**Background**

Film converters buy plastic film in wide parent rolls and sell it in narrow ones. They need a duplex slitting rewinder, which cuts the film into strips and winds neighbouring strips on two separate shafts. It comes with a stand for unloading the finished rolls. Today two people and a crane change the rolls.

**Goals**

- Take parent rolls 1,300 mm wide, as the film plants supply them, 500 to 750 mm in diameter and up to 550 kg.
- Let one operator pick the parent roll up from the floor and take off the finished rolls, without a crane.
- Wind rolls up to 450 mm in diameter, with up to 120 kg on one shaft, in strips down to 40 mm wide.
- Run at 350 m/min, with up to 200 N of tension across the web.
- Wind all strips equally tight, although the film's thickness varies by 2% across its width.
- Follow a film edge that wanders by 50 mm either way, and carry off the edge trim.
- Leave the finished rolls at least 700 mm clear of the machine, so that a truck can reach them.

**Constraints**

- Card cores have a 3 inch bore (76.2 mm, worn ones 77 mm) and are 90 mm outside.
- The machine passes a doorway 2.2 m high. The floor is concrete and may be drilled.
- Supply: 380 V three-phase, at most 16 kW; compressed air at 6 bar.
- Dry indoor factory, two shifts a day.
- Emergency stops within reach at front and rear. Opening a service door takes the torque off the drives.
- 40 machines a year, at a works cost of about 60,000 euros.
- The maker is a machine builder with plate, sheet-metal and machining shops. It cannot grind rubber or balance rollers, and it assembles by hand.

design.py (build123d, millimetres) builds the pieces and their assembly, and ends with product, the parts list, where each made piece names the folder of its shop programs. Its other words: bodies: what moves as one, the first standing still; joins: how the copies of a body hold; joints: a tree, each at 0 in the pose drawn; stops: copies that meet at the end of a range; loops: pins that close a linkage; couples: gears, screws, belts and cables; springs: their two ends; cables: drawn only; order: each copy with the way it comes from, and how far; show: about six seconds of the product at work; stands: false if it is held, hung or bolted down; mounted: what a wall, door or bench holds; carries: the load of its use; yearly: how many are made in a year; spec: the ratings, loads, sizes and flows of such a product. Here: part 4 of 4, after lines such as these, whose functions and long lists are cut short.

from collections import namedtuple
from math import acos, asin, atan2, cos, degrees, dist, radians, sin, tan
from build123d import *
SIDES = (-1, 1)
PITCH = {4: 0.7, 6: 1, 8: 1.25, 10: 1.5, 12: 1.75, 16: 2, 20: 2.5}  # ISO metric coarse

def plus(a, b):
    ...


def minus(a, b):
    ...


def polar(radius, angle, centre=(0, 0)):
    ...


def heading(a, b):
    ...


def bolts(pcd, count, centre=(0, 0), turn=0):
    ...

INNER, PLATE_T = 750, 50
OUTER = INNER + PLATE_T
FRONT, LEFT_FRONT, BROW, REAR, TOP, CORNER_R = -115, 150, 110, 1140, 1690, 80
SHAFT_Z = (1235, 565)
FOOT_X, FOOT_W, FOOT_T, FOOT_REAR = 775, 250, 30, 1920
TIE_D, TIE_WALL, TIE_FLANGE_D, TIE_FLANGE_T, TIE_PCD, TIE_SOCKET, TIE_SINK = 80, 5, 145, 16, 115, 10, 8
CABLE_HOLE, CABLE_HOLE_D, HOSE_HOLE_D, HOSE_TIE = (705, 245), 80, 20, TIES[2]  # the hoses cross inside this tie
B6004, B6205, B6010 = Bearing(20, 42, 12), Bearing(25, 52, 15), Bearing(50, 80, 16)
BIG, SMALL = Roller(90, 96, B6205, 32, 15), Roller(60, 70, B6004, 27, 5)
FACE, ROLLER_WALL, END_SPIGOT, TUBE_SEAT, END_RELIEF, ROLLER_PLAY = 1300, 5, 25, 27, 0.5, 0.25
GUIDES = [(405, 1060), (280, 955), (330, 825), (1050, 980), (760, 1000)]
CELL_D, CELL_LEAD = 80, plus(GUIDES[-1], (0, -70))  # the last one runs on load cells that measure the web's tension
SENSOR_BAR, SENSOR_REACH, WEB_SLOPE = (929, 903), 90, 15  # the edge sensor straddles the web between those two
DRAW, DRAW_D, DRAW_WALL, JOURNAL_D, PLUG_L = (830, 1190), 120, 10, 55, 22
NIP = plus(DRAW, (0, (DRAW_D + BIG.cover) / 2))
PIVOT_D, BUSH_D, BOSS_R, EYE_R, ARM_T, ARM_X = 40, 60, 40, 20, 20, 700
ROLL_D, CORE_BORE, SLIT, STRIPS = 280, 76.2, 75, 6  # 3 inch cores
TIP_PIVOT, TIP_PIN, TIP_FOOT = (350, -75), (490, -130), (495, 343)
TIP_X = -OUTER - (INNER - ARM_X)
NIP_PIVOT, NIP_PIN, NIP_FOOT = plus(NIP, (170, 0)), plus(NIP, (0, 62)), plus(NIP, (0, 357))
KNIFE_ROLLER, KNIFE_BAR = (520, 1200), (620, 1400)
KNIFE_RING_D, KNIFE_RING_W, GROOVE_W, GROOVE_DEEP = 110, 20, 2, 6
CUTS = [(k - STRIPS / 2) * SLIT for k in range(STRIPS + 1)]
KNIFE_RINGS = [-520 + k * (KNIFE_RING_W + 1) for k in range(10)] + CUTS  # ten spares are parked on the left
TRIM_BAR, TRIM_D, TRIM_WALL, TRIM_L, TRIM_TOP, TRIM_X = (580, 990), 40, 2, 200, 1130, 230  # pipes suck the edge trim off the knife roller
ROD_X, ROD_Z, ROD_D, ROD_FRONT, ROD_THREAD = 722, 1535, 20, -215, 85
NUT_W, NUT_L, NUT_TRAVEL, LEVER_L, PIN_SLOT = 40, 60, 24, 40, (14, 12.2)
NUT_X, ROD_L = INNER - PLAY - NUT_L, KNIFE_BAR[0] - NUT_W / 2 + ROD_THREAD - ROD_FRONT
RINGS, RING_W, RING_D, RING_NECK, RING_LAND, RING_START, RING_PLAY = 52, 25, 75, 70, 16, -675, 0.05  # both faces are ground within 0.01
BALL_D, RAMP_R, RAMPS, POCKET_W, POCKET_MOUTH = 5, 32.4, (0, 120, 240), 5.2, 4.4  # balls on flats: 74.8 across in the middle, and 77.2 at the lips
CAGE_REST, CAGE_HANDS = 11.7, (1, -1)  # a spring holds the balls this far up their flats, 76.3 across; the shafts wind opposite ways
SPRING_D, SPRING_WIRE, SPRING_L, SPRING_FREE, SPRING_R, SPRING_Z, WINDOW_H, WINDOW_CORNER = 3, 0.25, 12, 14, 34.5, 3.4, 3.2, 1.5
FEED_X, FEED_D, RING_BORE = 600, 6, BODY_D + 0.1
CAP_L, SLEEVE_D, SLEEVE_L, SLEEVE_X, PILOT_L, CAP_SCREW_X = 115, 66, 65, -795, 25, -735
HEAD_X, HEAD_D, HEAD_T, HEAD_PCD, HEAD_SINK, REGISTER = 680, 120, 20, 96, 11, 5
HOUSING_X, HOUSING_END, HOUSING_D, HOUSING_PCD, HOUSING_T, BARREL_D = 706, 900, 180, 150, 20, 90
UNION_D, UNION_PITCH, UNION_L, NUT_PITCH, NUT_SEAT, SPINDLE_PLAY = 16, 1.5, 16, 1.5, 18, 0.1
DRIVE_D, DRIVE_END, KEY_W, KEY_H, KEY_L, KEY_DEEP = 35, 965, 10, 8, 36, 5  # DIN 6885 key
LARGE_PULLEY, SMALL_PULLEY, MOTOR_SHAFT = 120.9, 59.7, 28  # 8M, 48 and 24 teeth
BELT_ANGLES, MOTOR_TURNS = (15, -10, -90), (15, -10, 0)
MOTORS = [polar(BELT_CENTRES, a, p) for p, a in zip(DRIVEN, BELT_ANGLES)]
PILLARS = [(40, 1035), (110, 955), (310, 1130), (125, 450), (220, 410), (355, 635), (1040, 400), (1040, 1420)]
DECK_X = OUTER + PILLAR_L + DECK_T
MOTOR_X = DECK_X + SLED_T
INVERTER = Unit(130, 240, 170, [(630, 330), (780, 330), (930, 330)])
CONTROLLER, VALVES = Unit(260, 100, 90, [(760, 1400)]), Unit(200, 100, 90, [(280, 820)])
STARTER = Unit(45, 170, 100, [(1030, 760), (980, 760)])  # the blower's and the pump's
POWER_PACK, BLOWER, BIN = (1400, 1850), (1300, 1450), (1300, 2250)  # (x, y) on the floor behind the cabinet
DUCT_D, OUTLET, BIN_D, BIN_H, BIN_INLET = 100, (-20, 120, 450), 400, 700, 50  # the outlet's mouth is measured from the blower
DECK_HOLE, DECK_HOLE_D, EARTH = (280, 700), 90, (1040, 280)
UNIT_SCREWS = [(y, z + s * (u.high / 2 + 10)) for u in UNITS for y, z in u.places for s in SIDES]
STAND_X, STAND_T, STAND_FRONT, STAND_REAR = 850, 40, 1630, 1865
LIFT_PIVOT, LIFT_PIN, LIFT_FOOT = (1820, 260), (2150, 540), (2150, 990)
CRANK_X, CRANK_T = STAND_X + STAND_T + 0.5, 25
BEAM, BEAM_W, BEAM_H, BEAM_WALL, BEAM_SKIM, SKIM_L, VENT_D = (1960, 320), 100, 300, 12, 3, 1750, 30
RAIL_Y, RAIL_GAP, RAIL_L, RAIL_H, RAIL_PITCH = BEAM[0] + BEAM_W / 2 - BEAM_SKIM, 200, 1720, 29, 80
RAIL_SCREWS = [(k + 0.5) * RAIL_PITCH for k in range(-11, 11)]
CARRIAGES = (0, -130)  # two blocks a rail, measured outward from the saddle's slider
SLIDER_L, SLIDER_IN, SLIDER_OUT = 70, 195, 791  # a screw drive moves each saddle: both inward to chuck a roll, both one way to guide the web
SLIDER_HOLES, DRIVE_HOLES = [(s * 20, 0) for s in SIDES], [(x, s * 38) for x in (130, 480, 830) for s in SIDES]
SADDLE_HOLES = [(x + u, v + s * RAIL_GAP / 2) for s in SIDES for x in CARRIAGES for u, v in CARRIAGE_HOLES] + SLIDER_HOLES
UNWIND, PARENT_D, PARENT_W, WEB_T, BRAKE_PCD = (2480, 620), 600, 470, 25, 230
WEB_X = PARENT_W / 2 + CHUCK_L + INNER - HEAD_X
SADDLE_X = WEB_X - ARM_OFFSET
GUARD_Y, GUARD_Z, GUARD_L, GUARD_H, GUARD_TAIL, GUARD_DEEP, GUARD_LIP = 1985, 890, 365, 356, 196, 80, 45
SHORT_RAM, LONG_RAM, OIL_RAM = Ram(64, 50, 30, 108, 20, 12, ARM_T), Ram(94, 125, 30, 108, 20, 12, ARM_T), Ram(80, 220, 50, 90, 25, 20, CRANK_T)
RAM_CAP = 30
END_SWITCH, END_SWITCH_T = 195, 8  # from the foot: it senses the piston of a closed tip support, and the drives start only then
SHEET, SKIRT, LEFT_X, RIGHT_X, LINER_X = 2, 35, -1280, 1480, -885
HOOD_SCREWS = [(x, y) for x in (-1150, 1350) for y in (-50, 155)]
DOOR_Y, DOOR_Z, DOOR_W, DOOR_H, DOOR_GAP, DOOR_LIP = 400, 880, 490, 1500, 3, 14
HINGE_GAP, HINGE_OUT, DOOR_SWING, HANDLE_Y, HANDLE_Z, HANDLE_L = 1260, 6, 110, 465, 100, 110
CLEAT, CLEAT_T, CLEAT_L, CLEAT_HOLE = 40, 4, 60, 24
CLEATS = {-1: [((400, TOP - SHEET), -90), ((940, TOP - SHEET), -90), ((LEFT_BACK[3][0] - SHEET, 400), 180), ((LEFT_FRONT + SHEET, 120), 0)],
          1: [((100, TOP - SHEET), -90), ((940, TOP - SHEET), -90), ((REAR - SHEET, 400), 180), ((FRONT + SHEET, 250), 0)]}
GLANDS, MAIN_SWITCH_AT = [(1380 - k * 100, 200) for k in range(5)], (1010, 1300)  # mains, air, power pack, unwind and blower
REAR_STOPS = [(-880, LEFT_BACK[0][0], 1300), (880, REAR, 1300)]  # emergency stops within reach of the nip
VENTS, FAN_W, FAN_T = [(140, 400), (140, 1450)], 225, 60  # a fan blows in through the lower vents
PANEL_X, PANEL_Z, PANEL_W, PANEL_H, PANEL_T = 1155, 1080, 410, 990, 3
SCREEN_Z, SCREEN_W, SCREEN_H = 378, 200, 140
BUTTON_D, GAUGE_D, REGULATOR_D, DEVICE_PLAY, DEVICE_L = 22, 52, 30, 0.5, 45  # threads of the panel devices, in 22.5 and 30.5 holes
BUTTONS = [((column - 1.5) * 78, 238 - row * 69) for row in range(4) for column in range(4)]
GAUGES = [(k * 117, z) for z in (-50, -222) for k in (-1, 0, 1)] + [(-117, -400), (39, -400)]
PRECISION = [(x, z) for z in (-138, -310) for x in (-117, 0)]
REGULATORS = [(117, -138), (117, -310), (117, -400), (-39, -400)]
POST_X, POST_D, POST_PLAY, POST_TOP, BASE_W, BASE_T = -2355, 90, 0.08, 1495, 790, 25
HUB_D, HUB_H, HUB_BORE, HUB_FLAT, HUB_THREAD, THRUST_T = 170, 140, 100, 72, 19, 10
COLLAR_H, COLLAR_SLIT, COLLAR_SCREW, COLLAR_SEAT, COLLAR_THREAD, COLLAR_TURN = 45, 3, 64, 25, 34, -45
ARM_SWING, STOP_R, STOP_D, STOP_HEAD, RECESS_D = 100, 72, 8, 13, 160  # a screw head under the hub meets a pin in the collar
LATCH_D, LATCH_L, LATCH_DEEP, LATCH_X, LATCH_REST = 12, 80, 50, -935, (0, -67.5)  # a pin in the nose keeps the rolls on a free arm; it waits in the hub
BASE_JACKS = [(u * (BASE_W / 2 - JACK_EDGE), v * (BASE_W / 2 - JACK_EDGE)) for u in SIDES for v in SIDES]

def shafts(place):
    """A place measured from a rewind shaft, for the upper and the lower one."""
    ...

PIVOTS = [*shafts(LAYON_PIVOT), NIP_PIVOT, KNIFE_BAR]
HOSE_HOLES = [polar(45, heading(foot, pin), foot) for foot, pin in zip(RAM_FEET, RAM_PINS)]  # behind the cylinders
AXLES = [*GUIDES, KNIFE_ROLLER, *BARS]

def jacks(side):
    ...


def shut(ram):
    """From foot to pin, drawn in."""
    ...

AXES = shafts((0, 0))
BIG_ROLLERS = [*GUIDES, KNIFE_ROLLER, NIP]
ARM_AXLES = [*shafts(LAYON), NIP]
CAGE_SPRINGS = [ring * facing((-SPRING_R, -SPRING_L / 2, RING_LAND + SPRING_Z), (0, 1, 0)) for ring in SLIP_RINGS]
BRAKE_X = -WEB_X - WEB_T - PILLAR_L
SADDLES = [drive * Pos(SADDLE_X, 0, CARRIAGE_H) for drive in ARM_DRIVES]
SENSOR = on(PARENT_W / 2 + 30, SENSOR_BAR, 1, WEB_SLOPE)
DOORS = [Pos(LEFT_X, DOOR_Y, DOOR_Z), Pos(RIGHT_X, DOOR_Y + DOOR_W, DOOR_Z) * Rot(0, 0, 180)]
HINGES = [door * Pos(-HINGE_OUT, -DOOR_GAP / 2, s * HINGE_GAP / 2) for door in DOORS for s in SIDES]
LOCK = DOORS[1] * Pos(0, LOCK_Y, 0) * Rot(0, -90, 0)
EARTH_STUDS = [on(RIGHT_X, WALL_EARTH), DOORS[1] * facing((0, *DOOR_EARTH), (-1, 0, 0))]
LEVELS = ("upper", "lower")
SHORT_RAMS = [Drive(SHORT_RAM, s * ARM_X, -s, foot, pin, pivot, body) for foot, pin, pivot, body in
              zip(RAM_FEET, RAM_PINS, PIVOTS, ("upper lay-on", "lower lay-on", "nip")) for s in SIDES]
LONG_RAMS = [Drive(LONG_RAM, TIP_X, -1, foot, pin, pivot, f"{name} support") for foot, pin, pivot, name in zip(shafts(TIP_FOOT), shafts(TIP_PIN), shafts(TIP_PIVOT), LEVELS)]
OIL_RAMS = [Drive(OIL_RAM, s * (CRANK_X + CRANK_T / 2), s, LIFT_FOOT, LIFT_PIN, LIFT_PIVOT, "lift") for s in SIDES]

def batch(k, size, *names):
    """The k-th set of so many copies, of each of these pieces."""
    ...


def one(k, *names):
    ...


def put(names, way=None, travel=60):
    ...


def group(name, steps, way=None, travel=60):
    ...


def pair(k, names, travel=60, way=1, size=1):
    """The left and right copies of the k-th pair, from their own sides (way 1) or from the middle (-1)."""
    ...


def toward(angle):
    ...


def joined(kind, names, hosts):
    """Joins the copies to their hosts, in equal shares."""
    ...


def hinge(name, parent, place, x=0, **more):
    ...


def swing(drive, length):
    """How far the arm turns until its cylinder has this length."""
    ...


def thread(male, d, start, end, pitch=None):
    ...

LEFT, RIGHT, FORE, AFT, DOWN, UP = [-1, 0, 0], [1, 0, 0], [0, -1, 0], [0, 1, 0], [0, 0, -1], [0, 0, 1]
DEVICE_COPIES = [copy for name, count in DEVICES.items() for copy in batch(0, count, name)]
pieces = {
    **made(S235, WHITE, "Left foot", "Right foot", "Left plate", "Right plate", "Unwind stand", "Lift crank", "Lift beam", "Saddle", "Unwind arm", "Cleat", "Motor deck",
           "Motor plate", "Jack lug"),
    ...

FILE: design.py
for name, planned in {
    "Left foot": [thread(False, 16, (*p, 0), (*p, FOOT_T)) for p in jacks(-1)],
    "Right foot": [thread(False, 16, (*p, 0), (*p, FOOT_T)) for p in jacks(1)],
    "Base": [thread(False, 16, (*p, 0), (*p, BASE_T)) for p in BASE_JACKS],
    "Setting rod": [thread(True, 16, (0, 0, ROD_L), (0, 0, ROD_L - ROD_THREAD))],
    "Spindle": [thread(True, B6010.bore, (0, 0, HOUSING_END - HEAD_X), (0, 0, HOUSING_END + NUT_SEAT - HEAD_X), NUT_PITCH)],
    "Knife nut": [thread(False, 16, (-NUT_W / 2, 0, ROD_X - NUT_X), (NUT_W / 2, 0, ROD_X - NUT_X))],
}.items():
    pieces[name]["threads"] = planned

GUIDE_NAMES = [f"guide roller {k + 1}" for k in range(len(GUIDES))]
WEIGHED, KNIFE, NIPPED = len(GUIDES) - 1, len(GUIDES), len(GUIDES) + 1  # their numbers among the big rollers
BLADES, LOWER_KNIVES = len(CUTS), len(KNIFE_RINGS)

RAMS = [(d, *one(k, f"{name} cylinder", f"{name} piston")) for name, drives in (("Roller", SHORT_RAMS), ("Support", LONG_RAMS), ("Lift", OIL_RAMS)) for k, d in enumerate(drives)]
BIG_TUBES = batch(0, len(GUIDES), "Guide tube") + batch(0, 2, "Steel tube")
BIG_AXLES = batch(0, WEIGHED, "Guide axle") + ["Nip axle-2", f"Guide axle-{KNIFE}", "Nip axle-1"]
HANDS, DOOR_NAMES = ("left", "right"), ("Door-1", "Cabinet door-1")


def big_roller(k):
    return [BIG_TUBES[k], *batch(k, 2, "Roller end", "Roller bearing outer")]


def arms(k, name, j):
    return one(k, "Pivot shaft") + batch(j, 2, f"{name} arm", f"{name} spacer") + one(j, f"{name} axle") + batch(k, 2, "Arm set screw", "Axle clamp screw")


def spindle(k):
    return one(k, "Spindle", "Spindle nut", "Bearing sleeve") + batch(k, 2, "Spindle bearing inner") + batch(k, 4, "Head screw")


def saddle(k):
    return [*one(k, "Saddle", "Unwind arm", "Arm slider"), *batch(k, 4, "Carriage"), *batch(k, len(SADDLE_HOLES), "Saddle screw"),
            *one(2 + k, "Spindle housing"), *batch(2 + k, 4, "Housing screw"), *batch(2 + k, 2, "Spindle bearing outer")]


SHIFT, SPREAD = SLIDER_IN - SADDLE_X, SLIDER_OUT - SADDLE_X
bodies = {
    "frame": [],
    **{name: big_roller(k) + one(k, "Guide cover") for k, name in enumerate(GUIDE_NAMES)},
    "knife roller": big_roller(KNIFE) + batch(0, LOWER_KNIVES, "Knife ring", "Knife ring screw"),
    "nip": arms(2, "Nip", 0) + batch(NIPPED, 2, "Roller bearing inner") + ["Finger bar-1"] + batch(0, 4, "Finger bar screw"),
    "nip roller": big_roller(NIPPED) + ["Nip cover-1"],
    "draw roller": one(0, "Draw shaft", "Draw tube", "Draw stub") + batch(0, 2, "Flange bearing ring", "Bearing set screw") + one(2, "Key", "Large pulley", "Pulley screw"),
    "knife bar": [*one(0, "Knife bar", "Bar key", "Knife lever"), *batch(0, BLADES, "Blade holder", "Blade", "Holder lever"), *batch(0, 2 * BLADES, "Blade screw"),
                  *batch(0, 2, "Bar collar"), *batch(0, 3, "Bar set screw")],
    "knife nut": one(0, "Knife nut", "Lever pin"),
    "handwheel": one(0, "Setting rod", "Stop nut", "Handwheel") + batch(0, 2, "Rod collar") + batch(0, 3, "Rod set screw"),
    "lift": ["Lift beam-1", *batch(0, 2, "Lift crank", "Rail", "Arm drive"), *batch(0, 2 * len(RAIL_SCREWS), "Rail screw"), *batch(0, 2 * len(DRIVE_HOLES), "Drive screw")],
    "left saddle": saddle(0) + ["Brake-1", *batch(0, 3, "Brake screw"), *[copy for k in (8, 9, 10) for copy in one(k, "Pillar", "Deck screw")]],
    "right saddle": saddle(1),
    "braked chuck": spindle(2) + ["Chuck-1", "Key-4", "Brake rotor-1", "Parent roll-1"],
    "free chuck": spindle(3) + ["Chuck-2"],
    **{f"{name} motor": one(k, "Motor shaft", "Small pulley") + one(3 + k, "Pulley screw") for k, name in enumerate((*LEVELS, "draw"))},
    "left door": one(0, "Door", "Handle") + batch(0, 2, "Hinge socket", "Handle screw"),
    "right door": [*one(0, "Cabinet door", "Door lock"), *one(1, "Handle", "Earth stud"), *batch(1, 2, "Hinge socket", "Handle screw"), "Button nut-18", "Clinch nut-14"],
    "door lock": one(0, "Lock spindle", "Lock cam", "Cam screw"),
}
joints = [
    *[hinge(name, "frame", place) for name, place in zip([*GUIDE_NAMES, "knife roller"], BIG_ROLLERS)],
    hinge("draw roller", "frame", DRAW),
    hinge("nip", "frame", NIP_PIVOT, range=[swing(SHORT_RAMS[4], shut(SHORT_RAM)), 0]),
    hinge("nip roller", "nip", NIP),
    hinge("knife bar", "frame", KNIFE_BAR),
    {"name": "handwheel", "type": "hinge", "on": "frame", "moves": "handwheel", "at": [ROD_X, 0, ROD_Z], "axis": FORE, "range": [0, 360 * NUT_TRAVEL / PITCH[16]],
     "holds_by": ["Rod lock-1", "Setting rod-1"]},
    {"name": "knife nut", "type": "slide", "on": "frame", "moves": "knife nut", "at": [ROD_X, KNIFE_BAR[0], ROD_Z], "axis": AFT, "range": [0, NUT_TRAVEL]},
    hinge("lift", "frame", LIFT_PIVOT, range=[swing(OIL_RAMS[0], shut(OIL_RAM) + OIL_RAM.stroke), 0], holds_by=["Lift cylinder-1", "Lift piston-1"]),
    *[{"name": f"{name} saddle", "type": "slide", "on": "lift", "moves": f"{name} saddle", "at": list(SADDLES[k].position), "axis": [SIDES[k], 0, 0], "range": [SHIFT, SPREAD],
       "after": {f"{HANDS[1 - k]} saddle": SPREAD}, "holds_by": one(k, "Arm drive", "Arm slider")} for k, name in enumerate(HANDS)],
    hinge("braked chuck", "left saddle", UNWIND, -WEB_X),
    hinge("free chuck", "right saddle", UNWIND, WEB_X),
    hinge("door lock", "right door", list(LOCK.position)[1:], RIGHT_X, range=[0, 90], holds_by=one(0, "Door lock", "Lock spindle")),
    *[hinge(f"{name} motor", "frame", place, MOTOR_X) for name, place in zip((*LEVELS, "draw"), MOTORS)],
    *[{"name": name, "type": "hinge", "on": "frame", "moves": name, "at": list(place.position), "axis": UP, "range": [0, DOOR_SWING], "holds_by": "hand", **more}
      for name, place, more in zip(("left door", "right door"), HINGES[::2], ({}, {"after": {"door lock": 90}}))],
]
stops = [
    {"joint": "nip", "at": 0, "between": ["Nip cover-1", "Draw tube-1"]},
    {"joint": "knife nut", "at": 0, "between": ["Knife nut-1", "Setting rod-1"]},
    {"joint": "knife nut", "at": NUT_TRAVEL, "between": ["Knife nut-1", "Stop nut-1"]},
    *[{"joint": f"{name} saddle", "at": at, "between": one(k, "Arm slider", "Arm drive")} for k, name in enumerate(HANDS) for at in (SHIFT, SPREAD)],
    *[{"joint": name, "at": at, "between": between} for k, name in enumerate(("left door", "right door"))
      for at, between in ((0, [DOOR_NAMES[k], f"Catch-{k + 1}"]), (DOOR_SWING, one(2 * k, "Hinge socket", "Hinge pin")))],
]
loops = [{"between": ["knife bar", "knife nut"], "type": "slot", "at": [NUT_X - ARM_T / 2, KNIFE_BAR[0], ROD_Z], "axis": RIGHT, "along": UP}]
couples = [
    {"follows": "knife nut", "drive": "handwheel", "ratio": PITCH[16] / 360, "between": ["Knife nut-1", "Setting rod-1"]},
    {"follows": "nip roller", "drive": "draw roller", "between": ["Nip cover-1", "Draw tube-1"], "friction": True},
    *[{"follows": name, "drive": name.split()[0] + " motor", "between": one(k, "Large pulley", "Small pulley"), "belt": f"Belt-{k + 1}"}
      for k, name in enumerate(("upper shaft", "lower shaft", "draw roller"))],
]
LAYON_LIFT, SUPPORT_DROP, ROLL_TRAVEL = swing(SHORT_RAMS[0], shut(SHORT_RAM)), swing(LONG_RAMS[0], shut(LONG_RAM)), 1750
for k, name in enumerate(LEVELS):
    bodies |= {
        f"{name} shaft": [*spindle(k), *one(k, "Shaft body", "Shaft flange", "End cap", "Cap set screw", "Cap screw", "Tip spacer", "Tip circlip", "O-ring", "Union rotor", "Key", "Large pulley", "Pulley screw"),
                          *batch(k, 3, "Air hose", "Friction strip"), *batch(NIPPED + 1 + k, 2, "Roller bearing inner")],
        f"{name} sleeve": one(k, "Tip sleeve") + batch(NIPPED + 1 + k, 2, "Roller bearing outer"),
        f"{name} rolls": batch(k, STRIPS // 2, "Film roll"),
        f"{name} lay-on": arms(k, "Lay-on", k) + batch(k, 2, "Lay-on bearing inner"),
        f"{name} lay-on roller": one(k, "Lay-on tube", "Lay-on cover") + batch(k, 2, "Lay-on end", "Lay-on bearing outer"),
        f"{name} support": one(k, "Tip support"),
        f"{name} arm": one(k, "Hub", "Hub bush", "Stop screw", "Swing flange", "Swing tube", "Nose") + batch(k, 4, "Swing screw"),
        f"{name} latch": one(k, "Latch pin"),
    }
    joints += [
        hinge(f"{name} shaft", "frame", AXES[k], INNER),
        hinge(f"{name} sleeve", f"{name} shaft", AXES[k], SLEEVE_X),
        hinge(f"{name} lay-on", "frame", PIVOTS[k], range=[LAYON_LIFT, 0], holds_by=one(2 * k, "Roller cylinder", "Roller piston")),
        hinge(f"{name} lay-on roller", f"{name} lay-on", ARM_AXLES[k]),
        hinge(f"{name} support", "frame", LONG_RAMS[k].pivot, TIP_X, range=[0, SUPPORT_DROP], holds_by=one(k, "Support cylinder", "Support piston")),
        {"name": f"{name} rolls", "type": "slide", "on": f"{name} shaft", "moves": f"{name} rolls", "at": [0, *AXES[k]], "axis": LEFT, "range": [0, ROLL_TRAVEL],
         "comes_out": True, "after": {f"{name} lay-on": LAYON_LIFT, f"{name} support": SUPPORT_DROP}},
        {"name": f"{name} arm", "type": "hinge", "on": "frame", "moves": f"{name} arm", "at": [POST_X, *AXES[k]], "axis": DOWN, "range": [0, ARM_SWING], "holds_by": "hand"},
        {"name": f"{name} latch", "type": "slide", "on": f"{name} arm", "moves": f"{name} latch", "at": [POST_X + LATCH_REST[0], LATCH_REST[1], SHAFT_Z[k] + HUB_H / 2],
         "axis": UP, "range": [0, LATCH_L], "comes_out": True, "holds_by": "hand"},
    ]
    stops += [{"joint": f"{name} lay-on", "at": 0, "between": [f"Lay-on cover-{k + 1}", f"Film roll-{3 * k + 1}"]},
              {"joint": f"{name} support", "at": 0, "between": one(k, "Tip support", "Support stop")},
              {"joint": f"{name} lay-on", "at": LAYON_LIFT, "between": one(2 * k, "Roller piston", "Roller cylinder")},
              {"joint": f"{name} arm", "at": 0, "between": one(k, "Nose", "End cap")},
              {"joint": f"{name} arm", "at": ARM_SWING, "between": one(k, "Stop screw", "Stop pin")},
              {"joint": f"{name} latch", "at": 0, "between": one(k, "Latch pin", "Hub")}]
idle_rings, springs = [], []
for k in range(2 * RINGS):  # the friction strips grip every ring: those under a core slip on them, and the idle ones go round with the shaft
    j, ring = divmod(k, RINGS)
    x, shaft, grip = RING_START + ring * RING_W + RING_LAND, f"{LEVELS[j]} shaft", [f"Friction strip-{3 * j + 1}", f"Slip ring-{k + 1}"]
    members, cage, hand = one(k, "Slip ring", "Cage spring"), f"cage {k + 1}", CAGE_HANDS[j]
    if any(cut < x < cut + SLIT for cut in CUTS[j:STRIPS:2]):
        carrier = f"ring {k + 1}"
        bodies[carrier] = members
        joints += [hinge(carrier, shaft, AXES[j], x, holds_by=grip)]
    else:
        carrier = shaft
        bodies[carrier] += members
        idle_rings += [[*grip, "clamp"]]
    bodies[cage] = one(k, "Ball cage") + batch(k, len(RAMPS), "Grip ball")
    joints += [hinge(cage, carrier, AXES[j], x, range=sorted([0, -hand * CAGE_REST]))]  # against its spring, back to the middle of the flats
    pushed, seated = [list((CAGE_SPRINGS[k] * Pos(0, 0, z)).position) for z in (0, SPRING_L)[::hand]]
    springs += [{"copy": f"Cage spring-{k + 1}", "from": [carrier, seated], "to": [cage, pushed], "window": True}]
for (drive, barrel, piston), screw in zip(RAMS, batch(0, 8, "Clevis screw") + batch(0, 2, "Lift clevis screw")):
    out = dist(drive.foot, drive.pin) - shut(drive.ram)
    bodies |= {barrel.lower(): [barrel], piston.lower(): [piston, screw]}
    joints += [hinge(barrel.lower(), "frame", drive.foot, drive.x),
               {"name": piston.lower(), "type": "slide", "on": barrel.lower(), "moves": piston.lower(), "at": [drive.x, *drive.pin],
                "axis": toward(heading(drive.foot, drive.pin)), "range": [-out, drive.ram.stroke - out]}]
    loops += [{"between": [piston.lower(), drive.body], "at": [drive.x, *drive.pin], "axis": RIGHT}]

joins = [
    *joined("weld", batch(0, 8, "Tie flange"), batch(0, 4, "Tie tube")),
    *joined("overmould", batch(0, len(GUIDES), "Guide cover") + ["Nip cover-1"], BIG_TUBES[:KNIFE] + BIG_TUBES[NIPPED:]),
    *joined("overmould", batch(0, 2, "Lay-on cover"), batch(0, 2, "Lay-on tube")),
    *joined("glue", batch(0, 14, "Roller end") + batch(0, 4, "Lay-on end"), BIG_TUBES + batch(0, 2, "Lay-on tube")),  # retaining compound
    *joined("press", batch(0, 14, "Roller bearing outer") + batch(0, 4, "Lay-on bearing outer"), batch(0, 14, "Roller end") + batch(0, 4, "Lay-on end")),
    *joined("press", batch(7, 2, "Roller bearing outer") + batch(8, 2, "Roller bearing outer"), batch(0, 2, "Tip sleeve")),
    *joined("press", batch(0, 18, "Roller bearing inner"), BIG_AXLES + batch(0, 2, "End cap")),
    *joined("press", batch(0, 4, "Lay-on bearing inner"), batch(0, 2, "Lay-on axle")),
    *joined("weld", one(0, "Draw shaft", "Draw stub"), ["Draw tube-1"]),
    *joined("press", batch(0, 8, "Pivot bush"), ["Left plate-1", "Right plate-1"]), *joined("press", batch(0, 4, "Pivot boss"), ["Left plate-1"]),
    *joined("press", batch(0, 8, "Spindle bearing outer"), batch(0, 4, "Spindle housing")),
    *joined("press", batch(0, 8, "Spindle bearing inner"), batch(0, 4, "Spindle")),

    *joined("press", batch(0, 2, "Shaft flange"), batch(0, 2, "Shaft body")), *joined("snap", batch(0, 2, "Tip circlip"), batch(0, 2, "End cap")),
    *joined("snap", batch(0, 2 * RINGS * len(RAMPS), "Grip ball"), batch(0, 2 * RINGS, "Ball cage")), *idle_rings,
    *joined("press", batch(0, 2, "Stop pin"), batch(0, 2, "Collar")),
    ["Bar key-1", "Knife bar-1", "press"], *joined("glue", batch(0, 2, "Trim pipe"), batch(0, 2, "Trim block")),
    *joined("weld", batch(0, 3, "Jack lug"), ["Motor deck-1"]),
    *joined("weld", batch(0, 2, "Lift crank"), ["Lift beam-1"]), *joined("weld", batch(0, 2, "Unwind arm"), batch(0, 2, "Saddle")),
    *joined("weld", one(0, "Left roof", "Upper liner", "Lower liner", "Brow", "Middle apron", "Lower apron") + ["Cleat-9"] + batch(0, 2, "Hinge pin"), ["Left wall-1"]),
    *joined("weld", ["Cleat-1", "Cleat-2", "Cleat-3", "Brow-1"], ["Left roof-1"]), ["Cleat-4", "Lower apron-1", "weld"],
    *joined("weld", one(0, "Right roof", "Cabinet front", "Cabinet floor") + ["Cleat-10"] + batch(1, 2, "Hinge pin"), ["Right wall-1"]),
    *joined("weld", ["Cleat-5", "Cleat-6", "Cleat-7", "Cabinet front-1"], ["Right roof-1"]), ["Cleat-8", "Cabinet front-1", "weld"],
    *joined("weld", batch(0, 2, "Hood face"), ["Hood band-1"]), *joined("weld", batch(0, 2, "Hood face"), ["Hood floor-1"]),
    *joined("weld", batch(0, 4, "Hinge socket"), DOOR_NAMES),
    *joined("press", batch(0, 12, "Clinch nut"), ["Hood floor-1", "Cabinet front-1", "Cabinet front-1"]), *joined("press", batch(6, 2, "Clinch nut"), ["Right wall-1", "Cabinet door-1"]),
    ["Post flange-1", "Post-1", "weld"],
    *joined("clamp", batch(0, 2, "Collar"), ["Post-1"]),
    *joined("press", batch(0, 2, "Hub bush"), batch(0, 2, "Hub")),
    *joined("weld", batch(0, 2, "Swing flange"), batch(0, 2, "Swing tube")), *joined("weld", batch(0, 2, "Nose"), batch(0, 2, "Swing tube")),
]


def side_steps(k, name):
    return [put([f"{name} plate-1"]), put([f"{name} foot-1"], DOWN), put(one(k, "Unwind stand"), UP), put(batch(k, 6, "Foot screw"), DOWN),
            put(batch(k, 6, "Lock nut"), UP), put(batch(k, 6, "Levelling screw"), UP, 80), put(batch(k, 4, "Pivot bush"), [-SIDES[k], 0, 0])]


def roller_steps(k, tube, kind, axle, spacer, j, rings=()):
    return [put(tube[:1]), *[{"put": [cover], "in_place": "poured"} for cover in tube[1:]], *rings, *pair(k, [f"{kind} end"]), put([axle], RIGHT, 1500), *pair(k, [f"{kind} bearing outer", f"{kind} bearing inner"], 110), *pair(j, [spacer], 110)]


def arm_steps(k, name, j, screw_angle):
    return [put(one(2 * j, f"{name} arm"), LEFT), put(one(k, "Pivot shaft"), LEFT, 1600), put(one(2 * j + 1, f"{name} arm"), RIGHT, 120),
            put(batch(k, 2, "Arm set screw"), toward(60), 25), put(batch(k, 2, "Axle clamp screw"), toward(screw_angle), 25)]


def spindle_steps(k, way):
    """The bearings are pressed into the bare housing; the spindle follows, against an anvil on the rear inner ring."""
    nose = [-v for v in way]
    return [put(one(k, "Spindle housing")), put(one(2 * k, "Spindle bearing outer", "Spindle bearing inner"), nose, 30), put(one(k, "Bearing sleeve"), way, 190),
            put(one(2 * k + 1, "Spindle bearing outer", "Spindle bearing inner"), way, 30), put(one(k, "Spindle"), nose, 270), put(one(k, "Spindle nut"), way, 70)]


def tip_steps(k):
    """The bearings are pressed into the bare sleeve; the end cap follows, against an anvil on the outboard inner ring."""
    return [put(one(k, "Tip sleeve")), put(one(14 + 2 * k, "Roller bearing outer", "Roller bearing inner"), RIGHT, 30), put(one(k, "Tip spacer"), LEFT),
            put(one(15 + 2 * k, "Roller bearing outer", "Roller bearing inner"), LEFT, 30), put(one(k, "End cap"), RIGHT, 100), put(one(k, "Tip circlip"), LEFT, 30)]


def by_door(name, first, place, side):
    """Comes in through a door and across the inside of its cover."""
    return {"put": [name], "path": [first, [0, *minus((DOOR_Y + DOOR_W / 2, min(max(place[1], 400), 1500)), place)], [400 * side, 0, 0]]}


def ring_steps(k):
    return [put(one(k, "Slip ring")), put(one(k, "Cage spring"), RIGHT, 10), put(one(k, "Ball cage"), RIGHT, 10),
            *[put([ball], toward(angle + CAGE_HANDS[k // RINGS] * CAGE_REST), 8) for ball, angle in zip(batch(k, len(RAMPS), "Grip ball"), RAMPS)]]


def rail_screws(covered):
    """Those under the carriages, or the others."""
    return [f"Rail screw-{k + 1}" for k, x in enumerate(2 * RAIL_SCREWS) if any(abs(abs(x) - SADDLE_X - u) < RAIL_PITCH for u in CARRIAGES) == covered]


order = [
    *side_steps(1, "Right"),
    put(batch(0, len(PILLARS), "Pillar"), RIGHT), put(batch(0, len(PILLARS), "Pillar screw"), LEFT, 75),
    *[step for k in range(4) for step in group(f"tie {k + 1}", [put(one(k, "Tie tube")), *pair(k, ["Tie flange"])], LEFT, 20)],
    put([copy for k in range(4) for copy in batch(2 * k + 1, 6, "Tie screw")], LEFT, 45),
    {"group": "setting rod", "steps": [
        put(["Setting rod-1"]), put(["Rod block-1"], FORE, 380), put(["Rod collar-1"], AFT, 200), put(["Rod block-2"], AFT, 200), put(["Rod collar-2"], AFT, 200),
        put(["Knife nut-1"], AFT, 100), put(["Stop nut-1"], AFT, 30), put(["Handwheel-1"], FORE, 40),
        put(batch(0, 3, "Rod set screw"), UP, 20), put(["Rod lock-1"], LEFT, 20)]},
    {"put": ["@setting rod"], "path": [[-60, 0, 0], [0, 0, -200], [0, -900, 0]]},
    put(batch(0, 4, "Block screw"), LEFT, 30),
    *group("draw roller", [put(["Draw tube-1"]), put(["Draw shaft-1"], RIGHT), put(["Draw stub-1"], LEFT)], LEFT, 250),

    *[step for k in range(2) for step in group(f"lay-on {k + 1}", [
        *roller_steps(k, one(k, "Lay-on tube", "Lay-on cover"), "Lay-on", f"Lay-on axle-{k + 1}", "Lay-on spacer", k), *arm_steps(k, "Lay-on", k, 90)], LEFT, 100)],
    *group("nip", [*roller_steps(NIPPED, [BIG_TUBES[NIPPED], "Nip cover-1"], "Roller", "Nip axle-1", "Nip spacer", 0), *arm_steps(2, "Nip", 0, 180),
                   put(["Finger bar-1"], AFT, 50), *pair(0, ["Finger bar screw"], 40, size=2)], LEFT, 100),
    *group("knife bar", [
        put(["Knife bar-1"]), put(["Bar key-1"], AFT, 10), put(batch(0, BLADES, "Blade holder"), RIGHT, 1100), put(batch(0, BLADES, "Holder lever"), UP, 25), put(batch(0, BLADES, "Blade"), LEFT, 10),
        put(batch(0, 2 * BLADES, "Blade screw"), LEFT, 10), put(["Knife lever-1"], RIGHT, 140), *pair(0, ["Bar collar"], 120),
        put(batch(0, 2, "Bar set screw"), UP, 20), put(["Bar set screw-3"], AFT, 25)], LEFT, 100),
    put(["Lever pin-1"], LEFT, 45),
    *group("left side", [*side_steps(0, "Left"), put(batch(0, 4, "Pivot boss"), LEFT)], LEFT, 120),
    *[{"put": [copy], "path": [[150, 0, 0], [0, *place], [0, 500 * SIDES[k % 2], 0]]} for k in range(4) for copy, place in zip(batch(2 * k, 6, "Tie screw"), bolts(TIE_PCD, 6))],
    *pair(0, ["Flange bearing", "Flange bearing ring"], 180), *pair(0, ["Bearing screw"], 40, size=4), put(batch(0, 2, "Bearing set screw"), UP, 10),
    *[put([barrel, piston], toward(heading(drive.pin, drive.foot)), 70) for drive, barrel, piston in RAMS[:6]],
    {"put": batch(0, 4, "Pivot spacer"), "path": [[0, 0, -60], [0, -450, 0]]}, put(batch(2, 2, "Pivot spacer"), UP, 80), *[step for k in range(3) for name in ("Pivot screw", "Clevis screw") for step in pair(k, [name], 90, -1)],
    *group("knife roller", roller_steps(KNIFE, [BIG_TUBES[KNIFE]], "Roller", BIG_AXLES[KNIFE], "Guide spacer", WEIGHED,
                                        [put(batch(0, LOWER_KNIVES, "Knife ring"), RIGHT, FACE), put(batch(0, LOWER_KNIVES, "Knife ring screw"), DOWN, 12)]), DOWN, 150),
    *[step for k, way in enumerate((DOWN, FORE, FORE, AFT)) for step in
      group(GUIDE_NAMES[k], roller_steps(k, one(k, "Guide tube", "Guide cover"), "Roller", BIG_AXLES[k], "Guide spacer", k), way, 120)],
    *group(GUIDE_NAMES[WEIGHED], [*roller_steps(WEIGHED, one(WEIGHED, "Guide tube", "Guide cover"), "Roller", BIG_AXLES[WEIGHED], "Nip spacer", 1),
                                  *pair(0, ["Load cell"], 30)], DOWN, 120),
    *group("sensor bar", [put([f"Guide axle-{KNIFE + 1}"]), put(["Edge sensor-1"], RIGHT, 560), put(["Slide lever-1"], toward(WEB_SLOPE - 90), 20)], DOWN, 200),
    {"group": "trim bar", "steps": [put([f"Guide axle-{KNIFE + 2}"]), *pair(0, ["Trim block"], 560), put(batch(0, 2, "Trim pipe"), UP, 100), put(["Slide lever-2", "Slide lever-3"], AFT, 25)]},
    {"put": ["@trim bar"], "path": [[0, 0, -350], [0, 800, 0]]},
    *[step for k in range(len(AXLES)) for step in pair(k, ["Axle screw"], 85)],
]
for k, name in enumerate(LEVELS):
    order += [
        *group(f"{name} spindle", spindle_steps(k, RIGHT), LEFT, 230), put(batch(k, 4, "Housing screw"), LEFT, 70), put(one(k, "O-ring"), LEFT, 10),
        *group(f"{name} shaft", [
            put(one(k, "Shaft body")), put(one(k, "Shaft flange"), RIGHT, 70),
            *[put(one(3 * k + j, part), toward(120 * j), 25) for j in range(3) for part in ("Air hose", "Friction strip")],
            *[step for j in range(RINGS)[::-1] for step in
              group(f"{name} ring {j + 1}", ring_steps(k * RINGS + j), LEFT, (j + 1) * RING_W + 95)],
            *group(f"{name} tip", tip_steps(k), LEFT, 95), put(one(k, "Cap screw"), LEFT, 145), put(one(k, "Cap set screw"), FORE, 10)], LEFT, 20),
        put(batch(k, 4, "Head screw"), LEFT, 45), put(batch(k, STRIPS // 2, "Film roll"), LEFT, 1150),
        put(one(k, "Support stop"), LEFT), put(one(k, "Support stop screw"), LEFT, 85),
        *group(f"{name} support", [put(one(k, "Tip support")), put(one(k, "Support cylinder", "Support piston"), UP, 70), put([f"Clevis screw-{7 + k}"], LEFT, 90)], LEFT, 70),
        put([f"Pivot screw-{7 + k}", f"Pivot screw-{9 + k}"], LEFT, 90),
    ]
order += [
    put(batch(0, 3, "Key"), UP, 10), put(batch(0, 3, "Large pulley"), RIGHT), put(batch(0, 3, "Pulley screw"), UP, 50),
    put(["Earth screw-2"], RIGHT, 15),
    *group("motor deck", [
        put(["Motor deck-1"]), put(batch(0, 3, "Jack lug"), RIGHT), put(batch(0, 3, "Inverter") + one(0, "Controller", "Valve block", "Blower starter", "Pump starter"), RIGHT),
        put(batch(0, len(UNIT_SCREWS), "Unit screw") + ["Earth screw-1"], RIGHT, 15)], RIGHT, 100),
    put(batch(0, len(PILLARS), "Deck screw"), RIGHT, 35),
    *[step for k, angle in enumerate(BELT_ANGLES) for step in (
        *group(f"motor {k + 1}", [put(one(k, "Motor plate")), put(one(k, "Motor", "Motor shaft"), RIGHT, 70), put(batch(k, 4, "Motor screw"), LEFT, 35),
                                  put(one(k, "Small pulley"), LEFT), put(one(3 + k, "Pulley screw"), UP, 30)], RIGHT, 100),
        {"put": one(k, "Belt"), "in_place": "wound"}, put(one(k, "Belt jack screw"), toward(angle + 180), 55), put(batch(k, 4, "Motor plate screw"), RIGHT, 30))],
    *[put(one(k, "Union rotor", "Rotary union"), RIGHT) for k in range(2)],
    *group("lift beam", [put(["Lift beam-1"]), *pair(0, ["Lift crank"]), *[put(one(k, "Rail") + batch(k, 2, "Carriage") + batch(2 + k, 2, "Carriage"), AFT) for k in range(2)],
                         put(rail_screws(False), AFT, 40), {**put(rail_screws(True), AFT, 40), "aside": {copy: [280 * s, 0, 0] for k, s in enumerate(SIDES) for copy in batch(k, 4, "Carriage")}},
                         *[put(one(k, "Arm drive", "Arm slider"), AFT) for k in range(2)], put(batch(0, 2 * len(DRIVE_HOLES), "Drive screw"), AFT, 15)], AFT, 250),
    *[put(one(k, "Lift cylinder", "Lift piston"), AFT, 120) for k in range(2)], *pair(0, ["Lift screw"], size=2), *pair(0, ["Lift clevis screw"], 70),
    *pair(0, ["Lift guard"]), *pair(0, ["Guard screw"], 20, size=2),
]
for k, side in enumerate(SIDES):
    out = [side, 0, 0]
    brake = [put(["Key-4"], DOWN, 10), put(["Pillar-9", "Pillar-10", "Pillar-11"], out), put(batch(0, 3, "Brake screw"), RIGHT, 50),
             put(["Brake-1", "Brake rotor-1"], out, 70), put(["Deck screw-9", "Deck screw-10", "Deck screw-11"], out, 35)]
    order += [
        {"group": f"unwind arm {k + 1}", "steps": [
            put(one(k, "Saddle")), put(one(k, "Unwind arm"), AFT), *group(f"chuck spindle {k + 1}", spindle_steps(2 + k, out), [-side, 0, 0], 230),
            put(batch(2 + k, 4, "Housing screw"), [-side, 0, 0], 70), put(one(k, "Chuck"), [-side, 0, 0]), put(batch(2 + k, 4, "Head screw"), [-side, 0, 0], 45), *(brake if side < 0 else [])]},
        {"put": [f"@unwind arm {k + 1}"], "path": [[160 * side, 0, 0], [0, 400, 0]]},
        put(batch(k, len(SADDLE_HOLES), "Saddle screw"), AFT, 40), *([put(["Parent roll-1"], RIGHT, 70)] if side < 0 else []),
    ]
order += [
    *group("left housing", [put(["Left wall-1"]), *[put([name + "-1"], RIGHT) for name in ("Left roof", "Upper liner", "Lower liner", "Brow", "Middle apron", "Lower apron")],
                            put(batch(0, 4, "Cleat") + ["Cleat-9"], RIGHT), put(["Catch-1"], FORE, 20), put(["Cleat screw-9"], AFT, 20),
                            put(["Emergency stop-2"], AFT), put(["Button nut-19"], FORE)], LEFT, 500),
    *[by_door(f"Cleat screw-{k + 1}", [-400, 0, 0], place, -1) for k, (place, _) in enumerate(CLEATS[-1])],
    *group("cabinet", [put(["Right wall-1"]), put(["Right roof-1"], LEFT), put(["Cabinet front-1"], FORE), put(["Cabinet floor-1"], DOWN), put(batch(1, 4, "Cleat") + ["Cleat-10", "Clinch nut-13"], LEFT), put(["Earth stud-1"], RIGHT),
                       put(batch(1, 4, "Clinch nut") + batch(2, 4, "Clinch nut"), AFT, 10), put(["Catch-2"], AFT, 20), put(["Cleat screw-10"], FORE, 20),
                       put(["Fan-1"], LEFT), put(batch(0, 4, "Fan screw"), RIGHT, 15), put(["Emergency stop-3"], AFT), put(["Button nut-20"], FORE),
                       put(["Main switch-1"], RIGHT), put(["Button nut-17"], LEFT), put(batch(0, len(GLANDS), "Cable gland"), AFT),
                       put(batch(0, 8 + len(GLANDS), "Regulator nut")[8:], FORE, 20)], RIGHT, 700),
    *[by_door(f"Cleat screw-{k + 5}", [590, 0, 0], place, 1) for k, (place, _) in enumerate(CLEATS[1])],
    *group("hood", [put(["Hood floor-1"]), put(batch(0, 4, "Clinch nut"), UP, 10), put(["Hood band-1"], UP), put(["Hood face-1"], FORE), put(["Hood face-2"], AFT)], UP),
    *[by_door(f"Cover screw-{k + 1}", [0, 0, -80], (y, 1500), SIDES[k // 2]) for k, (_, y) in enumerate(HOOD_SCREWS)],
    *[step for k, (out, inward) in enumerate(((LEFT, RIGHT), (RIGHT, LEFT))) for step in
      group(f"door {k + 1}", [put([DOOR_NAMES[k]]), *[put(one(2 * k + j, "Hinge pin", "Hinge socket"), out) for j in range(2)], *[put(["Clinch nut-14"], inward), put(["Earth stud-2"], out)] * k,
                              *[put(one(0, "Door lock", "Lock spindle"), out), put(["Button nut-18"], inward)] * k,
                              put(one(k, "Handle"), out), put(batch(k, 2, "Handle screw"), inward, 15)], out)],
    *[{"put": [copy], "path": [[-60, 0, 0], [0, -400, 0], [-150, 0, 0], [0, -300, 0]]} for copy in one(0, "Lock cam", "Cam screw")],
    *group("panel", [put(["Panel-1"]), put(DEVICE_COPIES, FORE),
                     put(batch(0, 16, "Button nut") + batch(0, 8, "Gauge nut", "Regulator nut") + batch(0, 4, "Screen screw"), AFT)], FORE),
    put(batch(1, 4, "Cover screw") + batch(2, 4, "Cover screw"), FORE, 15),
    put(one(0, "Power pack", "Trim blower", "Trim bin"), UP),
    put(["Base-1"], UP), put(batch(3, 4, "Lock nut"), UP), put(batch(0, 4, "Jack screw"), UP, 80),
    *group("post", [put(["Post-1"]), put(["Post flange-1"], DOWN)], UP), put(batch(0, 6, "Post screw"), UP, 50),
    *[step for k in (1, 0) for step in (
        put(one(k, "Collar"), UP, POST_TOP), put(one(k, "Collar screw"), [*polar(1, COLLAR_TURN - 90), 0], 90), put(one(k, "Stop pin"), UP, 15),
        *group(f"hub {k + 1}", [put(one(k, "Hub")), put(one(k, "Hub bush"), DOWN, 150), put(one(k, "Stop screw"), DOWN, 30)], UP, POST_TOP),
        *group(f"swing arm {k + 1}", [put(one(k, "Swing tube")), put(one(k, "Swing flange"), LEFT), put(one(k, "Nose"), RIGHT)], FORE, 200),
        *[put([copy], RIGHT, 40) for copy in batch(k, 4, "Swing screw")], put(one(k, "Latch pin"), UP, 60))],
    put(["Eye bolt-1"], UP),
]


def run(d, finish, *stations, end="frame"):
    """A cable or hose through (point, direction) stations; the last one lies on the given body."""
    return {"d": d, "finish": finish, "through": [[end if station is stations[-1] else "frame", list(station[0]), list(station[1])] for station in stations]}


def back(*stations):
    return [(point, [-v for v in way]) for point, way in stations[::-1]]


def terminal(unit, way, shift=0, k=0, out=45):
    """Where a lead leaves a side of a unit on the deck."""
    y, z = unit.places[k]
    return (DECK_X + out, y + way[1] * unit.wide / 2 + shift * abs(way[2]), z + way[2] * unit.high / 2 + shift * abs(way[1])), way


def gland(k, shift=0):
    """Out through the cabinet's rear."""
    return [((GLANDS[k][0] + shift, REAR + y, GLANDS[k][1]), AFT) for y in (-25, 40)]


def behind(place):
    """Into the back of a panel device."""
    return (PANEL_X + place[0], FRONT - PANEL_T + DEVICE_L, PANEL_Z + place[1]), FORE


def ram_port(drive, end, side):
    """Into the foot cap (end 0) or the rod cap (end 1), from the given side."""
    reach = drive.ram.neck + RAM_CAP / 2 + end * (2 * RAM_CAP + drive.ram.stroke)
    return (drive.x + side * drive.ram.size / 2, *polar(reach, heading(drive.foot, drive.pin), drive.foot)), [-side, 0, 0]


def along(x, a, b, bend=50):
    """A straight run beside a plate, with room to bend at both ends."""
    way = heading(a, b)
    return [((x, *place), toward(way)) for place in (polar(bend, way, a), polar(-bend, way, b))]


def air_line(k, end):
    """From the valves through the deck to a cylinder; those on the left are reached through the tie."""
    (drive, barrel, _), side = RAMS[k], 1 if RAMS[k][0].x > 0 else -1
    lane, axis = polar(14, 22.5 * (2 * k + end)), heading(drive.foot, drive.pin)
    deck, tie, (port, inward) = plus(DECK_HOLE, lane), plus(HOSE_TIE, lane), ram_port(drive, end, side)
    hole = polar(8 * end - 4, axis, HOSE_HOLES[k // 2]) if drive.ram is SHORT_RAM else port[1:]
    way = [terminal(VALVES, DOWN, 10 * k - 40, out=35 + 15 * end), ((DECK_X, *deck), LEFT), *along(OUTER + 50, deck, hole if side > 0 else tie)]
    if side < 0:
        way += [((s * OUTER, *tie), LEFT) for s in (1, -1)] + along(-OUTER - 130, tie, HOSE_BEND)[:1] + along(-OUTER - 130, HOSE_BEND, hole)
    if drive.ram is SHORT_RAM:
        way += [((side * x, *hole), inward) for x in (OUTER, INNER)] + (along(side * (INNER - 7), hole, port[1:], 12) if end else [])
    return run(6, AIR, *way, (port, inward), end=barrel.lower())


def oil_line(side, end):
    """The rod side raises the lift; pressure on the foot side opens the check valve and lowers it."""
    x, port_z = side * (CRANK_X + 25), LIFT_FOOT[1] - OIL_RAM.neck - RAM_CAP / 2 - end * (2 * RAM_CAP + OIL_RAM.stroke)
    lane = 20 * end + 10 * side
    across = [((s * FOOT_X, 1480 + lane, FOOT_T + 15), LEFT) for s in (1, -1)] if side < 0 else []
    under_guard = [] if end else [((side * (CRANK_X + 50), GUARD_Y + 40, GUARD_Z - GUARD_H / 2 - 20), toward(70))]
    return run(8, LEAD, ((POWER_PACK[0] - 60, POWER_PACK[1] - 90 + lane, 235), LEFT), *across, ((side * (CRANK_X + 50), STAND_FRONT + 100, 400 + lane), toward(45 * end)),
               *under_guard, ((x, LIFT_FOOT[0] - OIL_RAM.size / 2, port_z), AFT), end=f"lift cylinder-{1 + (side > 0)}")


def signal(k, *stations, end="frame"):
    """From the controller over the deck's rear edge, to a sensor or switch."""
    return run(5, LEAD, terminal(CONTROLLER, AFT, -7 * k - 5, out=20 + 6 * k), ((DECK_X, REAR - 30, 1100 - 12 * k), LEFT), *stations, end=end)


def to_left(k, place):
    """Down the right plate, through the tie and up the left one."""
    tie = polar(6, 72 * k, HOSE_TIE)
    return [*along(OUTER + 110, (REAR - 30, 1000), tie), *[((s * OUTER, *tie), LEFT) for s in (1, -1)], *along(-OUTER - 150, tie, place)]


def to_unwind(k, *stations, end):
    """From the controller along the floor, with a loop for the lift and the saddles."""
    x = GLANDS[3][0] + 6 * k - 6
    return run(6, LEAD, terminal(CONTROLLER, AFT, 10, out=50 + 10 * k), *[((x, REAR - 70, z), DOWN) for z in (1100, 400)], *gland(3, 6 * k - 6),
               ((FOOT_X, 1420 + 10 * k, FOOT_T + 15), LEFT), *stations, end=end)

def trim_hose(side):
    return run(TRIM_D, "#b8bcc0 plastic", ((side * TRIM_X, KNIFE_ROLLER[0], TRIM_TOP - TRIM_L), DOWN), ((side * TRIM_X, 700, 780), AFT), ((side * TRIM_X, REAR, 780), AFT),
               ((INNER, 1300 - 25 * side, 780), RIGHT), ((1000, BLOWER[1] - 23 * side, 400), DOWN), ((BLOWER[0] - 140, BLOWER[1] - 23 * side, 200), RIGHT))


LEAD, AIR, EARTHING, HOSE_BEND = "black rubber", "#2a6fc0 plastic", "#8fb81c plastic", (480, 230)
SWITCH = ((RIGHT_X - DEVICE_L, *MAIN_SWITCH_AT), LEFT)
RISER = ((DECK_X + 370, REAR - 110, 560), DOWN)  # behind the motors
MOTOR_BOXES = [((MOTOR_X + 110, *polar(165, turn - 90, motor)), toward(turn + 90)) for motor, turn in zip(MOTORS, MOTOR_TURNS)]
WALL_STUD, DOOR_STUD = [((RIGHT_X - 16, *list(stud.position)[1:]), RIGHT) for stud in EARTH_STUDS]
DECK_EARTH, LEFT_CATCH, RIGHT_CATCH = ((DECK_X + 6, *EARTH), LEFT), *[(list((door * Pos(CLEAT_HOLE + SHEET + 12, DOOR_W - 4, 0)).position), way) for door, way in zip(DOORS, (LEFT, RIGHT))]
OVER_MOTOR = MOTORS[0][1] + 160
cables = [  # all of them have several cores, the earth among them
    run(18, LEAD, SWITCH, ((GLANDS[0][0], REAR - 130, 600), DOWN), *gland(0), ((RIGHT_X, REAR + 110, 9), RIGHT)),
    run(6, EARTHING, *back(gland(0)[0]), DECK_EARTH),
    run(6, EARTHING, *back(DECK_EARTH), WALL_STUD),
    run(6, EARTHING, *back(WALL_STUD), ((RIGHT_X - 120, DOOR_Y + DOOR_W, 330), FORE), DOOR_STUD, end="right door"),
    run(6, EARTHING, *back(DECK_EARTH), ((DECK_X, REAR - 30, EARTH[1]), LEFT), ((OUTER + 6, *EARTH), LEFT)),
    *[run(10, LEAD, SWITCH, RISER, *back(terminal(INVERTER, UP, 0, k, 150))) for k in range(3)],
    run(8, LEAD, SWITCH, *back(terminal(CONTROLLER, AFT, 35))),
    run(10, LEAD, terminal(STARTER, DOWN, 0, 1, 75), ((GLANDS[2][0] - 20, REAR - 110, 450), DOWN), *gland(2, -4), ((1040, BLOWER[1], 9), AFT), ((1100, POWER_PACK[1] + 50, 9), AFT), ((POWER_PACK[0] - 70, POWER_PACK[1] + 50, 300), RIGHT)),
    *[run(10, LEAD, SWITCH, *back(terminal(STARTER, UP, 0, k, 75))) for k in range(2)],
    run(10, LEAD, terminal(STARTER, DOWN, out=75), ((DECK_X + 75, REAR - 90, 400), DOWN), *gland(4), ((BLOWER[0], BLOWER[1] - 220, 9), RIGHT), ((BLOWER[0] + 130, BLOWER[1] - 90, 200), AFT)),
    *[run(6, LEAD, terminal(CONTROLLER, DOWN, 120 - 10 * k), *back(terminal(STARTER, UP, 0, k))) for k in range(2)],  # the safety relay feeds each contactor's coil, through the overload's contact
    run(10, LEAD, terminal(INVERTER, UP, 0, 0, 110), ((DECK_X + 110, 620, 900), UP), MOTOR_BOXES[0]),
    run(10, LEAD, terminal(INVERTER, DOWN, 0, 2, 110), ((DECK_X + 110, 650, 130), FORE), MOTOR_BOXES[1]),
    run(10, LEAD, terminal(INVERTER, UP, 0, 1, 110), MOTOR_BOXES[2]),
    *[run(6, LEAD, terminal(CONTROLLER, DOWN, 10 * k - 100), ((DECK_X + 45, 650 + 10 * k, 580), DOWN), *back(terminal(INVERTER, UP, 0, k))) for k in range(3)],
    run(6, LEAD, terminal(CONTROLLER, DOWN, -40, out=70), ((DECK_X + 390, 620, 1000), DOWN), ((RIGHT_X - FAN_T / 2, *plus(VENTS[0], (FAN_W / 2, 0))), FORE)),
    run(6, LEAD, terminal(CONTROLLER, DOWN, 100), ((GLANDS[2][0], REAR - 90, 500), DOWN), *gland(2, 5), ((1060, BLOWER[1], 9), AFT), ((POWER_PACK[0], POWER_PACK[1] - 110, 235), AFT)),
    run(6, LEAD, terminal(CONTROLLER, DOWN, -120), ((DECK_X + 45, 590, 980), DOWN), *back(terminal(VALVES, AFT))),
    to_unwind(0, ((BRAKE_X - 60, 1900, 20), AFT), ((BRAKE_X - 60, UNWIND[0], UNWIND[1] - 95), UP), end="left saddle"),
    *[to_unwind(k + 1, ((50 * s, 1900, 20), AFT), ((50 * s, RAIL_Y + 110, 200), UP), ((50 * s, RAIL_Y + 60, BEAM[1]), FORE), end="lift") for k, s in enumerate(SIDES)],

    signal(0, ((OUTER, *CELL_LEAD), LEFT), ((INNER, *CELL_LEAD), LEFT), ((INNER - 30, *minus(GUIDES[-1], (0, CELL_D / 2))), UP)),
    signal(1, ((OUTER, *CELL_LEAD), LEFT), ((INNER, *CELL_LEAD), LEFT), (list((SENSOR * Pos(0, 40, 30)).position), LEFT)),
    signal(2, *to_left(0, CELL_LEAD), ((-OUTER, *CELL_LEAD), RIGHT), ((-INNER, *CELL_LEAD), RIGHT), ((30 - INNER, *minus(GUIDES[-1], (0, CELL_D / 2))), UP)),
    signal(3, *to_left(1, LEFT_CATCH[0][1:]), LEFT_CATCH),
    signal(4, *to_left(2, (950, 1250)), (tuple(Vector(REAR_STOPS[0]) - (0, DEVICE_L, 0)), AFT)),
    *[signal(5 + k, *to_left(3 + k, place), ((TIP_X - (LONG_RAM.size + END_SWITCH_T) / 2, *place), RIGHT), end=f"support cylinder-{k + 1}")
      for k, place in enumerate(shafts(polar(END_SWITCH, heading(TIP_FOOT, TIP_PIN), TIP_FOOT)))],
    run(5, LEAD, terminal(CONTROLLER, AFT, 22), ((DECK_X + 20, REAR - 30, 1340), LEFT), ((REAR_STOPS[1][0], REAR - 90, 1330), DOWN), (tuple(Vector(REAR_STOPS[1]) - (0, DEVICE_L, 0)), AFT)),
    run(5, LEAD, terminal(CONTROLLER, DOWN, -20, out=70), ((DECK_X + 390, 600, 1000), DOWN), RIGHT_CATCH),
    *[run(4, LEAD, terminal(CONTROLLER, UP, 4 * k - 100), ((DECK_X + 120, 300, OVER_MOTOR + 4 * k), FORE), behind(place)) for k, place in enumerate(BUTTONS)],
    run(6, LEAD, terminal(CONTROLLER, UP, -30, out=60), ((DECK_X + 140, 300, OVER_MOTOR), FORE), ((PANEL_X, FRONT - PANEL_T + 40, PANEL_Z + SCREEN_Z), FORE)),
    run(12, AIR, *back(*gland(1), ((RIGHT_X, REAR + 85, 6), RIGHT)), ((GLANDS[1][0], 620, 560), UP), *back(terminal(VALVES, AFT, -25))),
    *[run(6, AIR, terminal(VALVES, FORE, 10 * k - 35, out=out), behind(place)) for out, places in ((40, PRECISION + REGULATORS), (70, GAUGES)) for k, place in enumerate(places)],
    *[run(6, AIR, *back(behind(place)), behind(gauge)) for place, gauge in zip(PRECISION + REGULATORS, (GAUGES[k] for k in (0, 1, 3, 4, 2, 5, 7, 6)))],
    *[run(6, AIR, terminal(VALVES, way, -80), ((DECK_X + 110, 80, z), FORE), ((DRIVE_END + 67.2, 0, z), LEFT)) for way, z in zip((UP, DOWN), SHAFT_Z)],
    *[air_line(k, end) for k in range(8) for end in (0, 1)],
    *[oil_line(side, end) for side in SIDES for end in (0, 1)],
    *map(trim_hose, SIDES),
    run(DUCT_D, "#b8bcc0 plastic", ((*plus(BLOWER, OUTLET), OUTLET[2]), UP), ((*plus(BLOWER, OUTLET), BIN_H + BIN_INLET), UP),
        ((BIN[0], (BLOWER[1] + OUTLET[1] + BIN[1]) / 2, BIN_H + 350), AFT), ((*BIN, BIN_H + BIN_INLET), DOWN)),
]


def turned(d):
    """Degrees for 350 mm of web."""
    return round(degrees(2 * 350 / d))


BELT_RATIO = LARGE_PULLEY / SMALL_PULLEY
RUNNING = {"upper motor": -turned(ROLL_D / BELT_RATIO), "lower motor": turned(ROLL_D / BELT_RATIO), "draw motor": turned(DRAW_D / BELT_RATIO),
           "braked chuck": turned(PARENT_D), "free chuck": turned(PARENT_D), "left saddle": 10, "right saddle": -10,
           "upper lay-on roller": turned(SMALL.cover), "lower lay-on roller": -turned(SMALL.cover), "knife roller": turned(KNIFE_RING_D),
           **{name: way * turned(BIG.cover) for name, way in zip(GUIDE_NAMES, (1, 1, -1, 1, -1))}}

product = {
    "name": "Duplex slitter rewinder with unloading stand",
    "yearly": 40,
    "pieces": pieces, "bodies": bodies, "joins": joins, "joints": joints, "stops": stops, "loops": loops, "couples": couples, "springs": springs, "cables": cables, "order": order,
    "show": [
        {"move": {"upper arm": 60, "lower arm": 35}, "seconds": 0.8},
        {"move": RUNNING, "seconds": 2, "steady": True},
        {"move": {"upper arm": 0, "lower arm": 0, **{f"{name} lay-on": LAYON_LIFT for name in LEVELS}, **{f"{name} support": SUPPORT_DROP for name in LEVELS}}, "seconds": 1.2},
        {"move": {"upper rolls": ROLL_TRAVEL, "lower rolls": ROLL_TRAVEL}, "seconds": 2},
    ],
    "stands": False, "mounted": one(0, "Base", "Left foot", "Right foot", "Power pack", "Trim blower", "Trim bin"),  # anchored to the floor
    "carries": [*[{"on": [copy], "newtons": 1400} for copy in batch(0, 2, "Shaft body", "Swing tube")], {"on": batch(0, 2, "Chuck"), "newtons": 6000}],
    "spec": {"volts": 380, "watts": 14500, "loads": [{"joint": f"{name} shaft", "newton_metres": 52} for name in LEVELS],
             "flows": [{"of": "air", "bar": 6, "in": [DRIVE_END - UNION_L - 5, 0, z], "out": [FEED_X, 0, z]} for z in SHAFT_Z]},  # from each union to the hoses' nipples
}
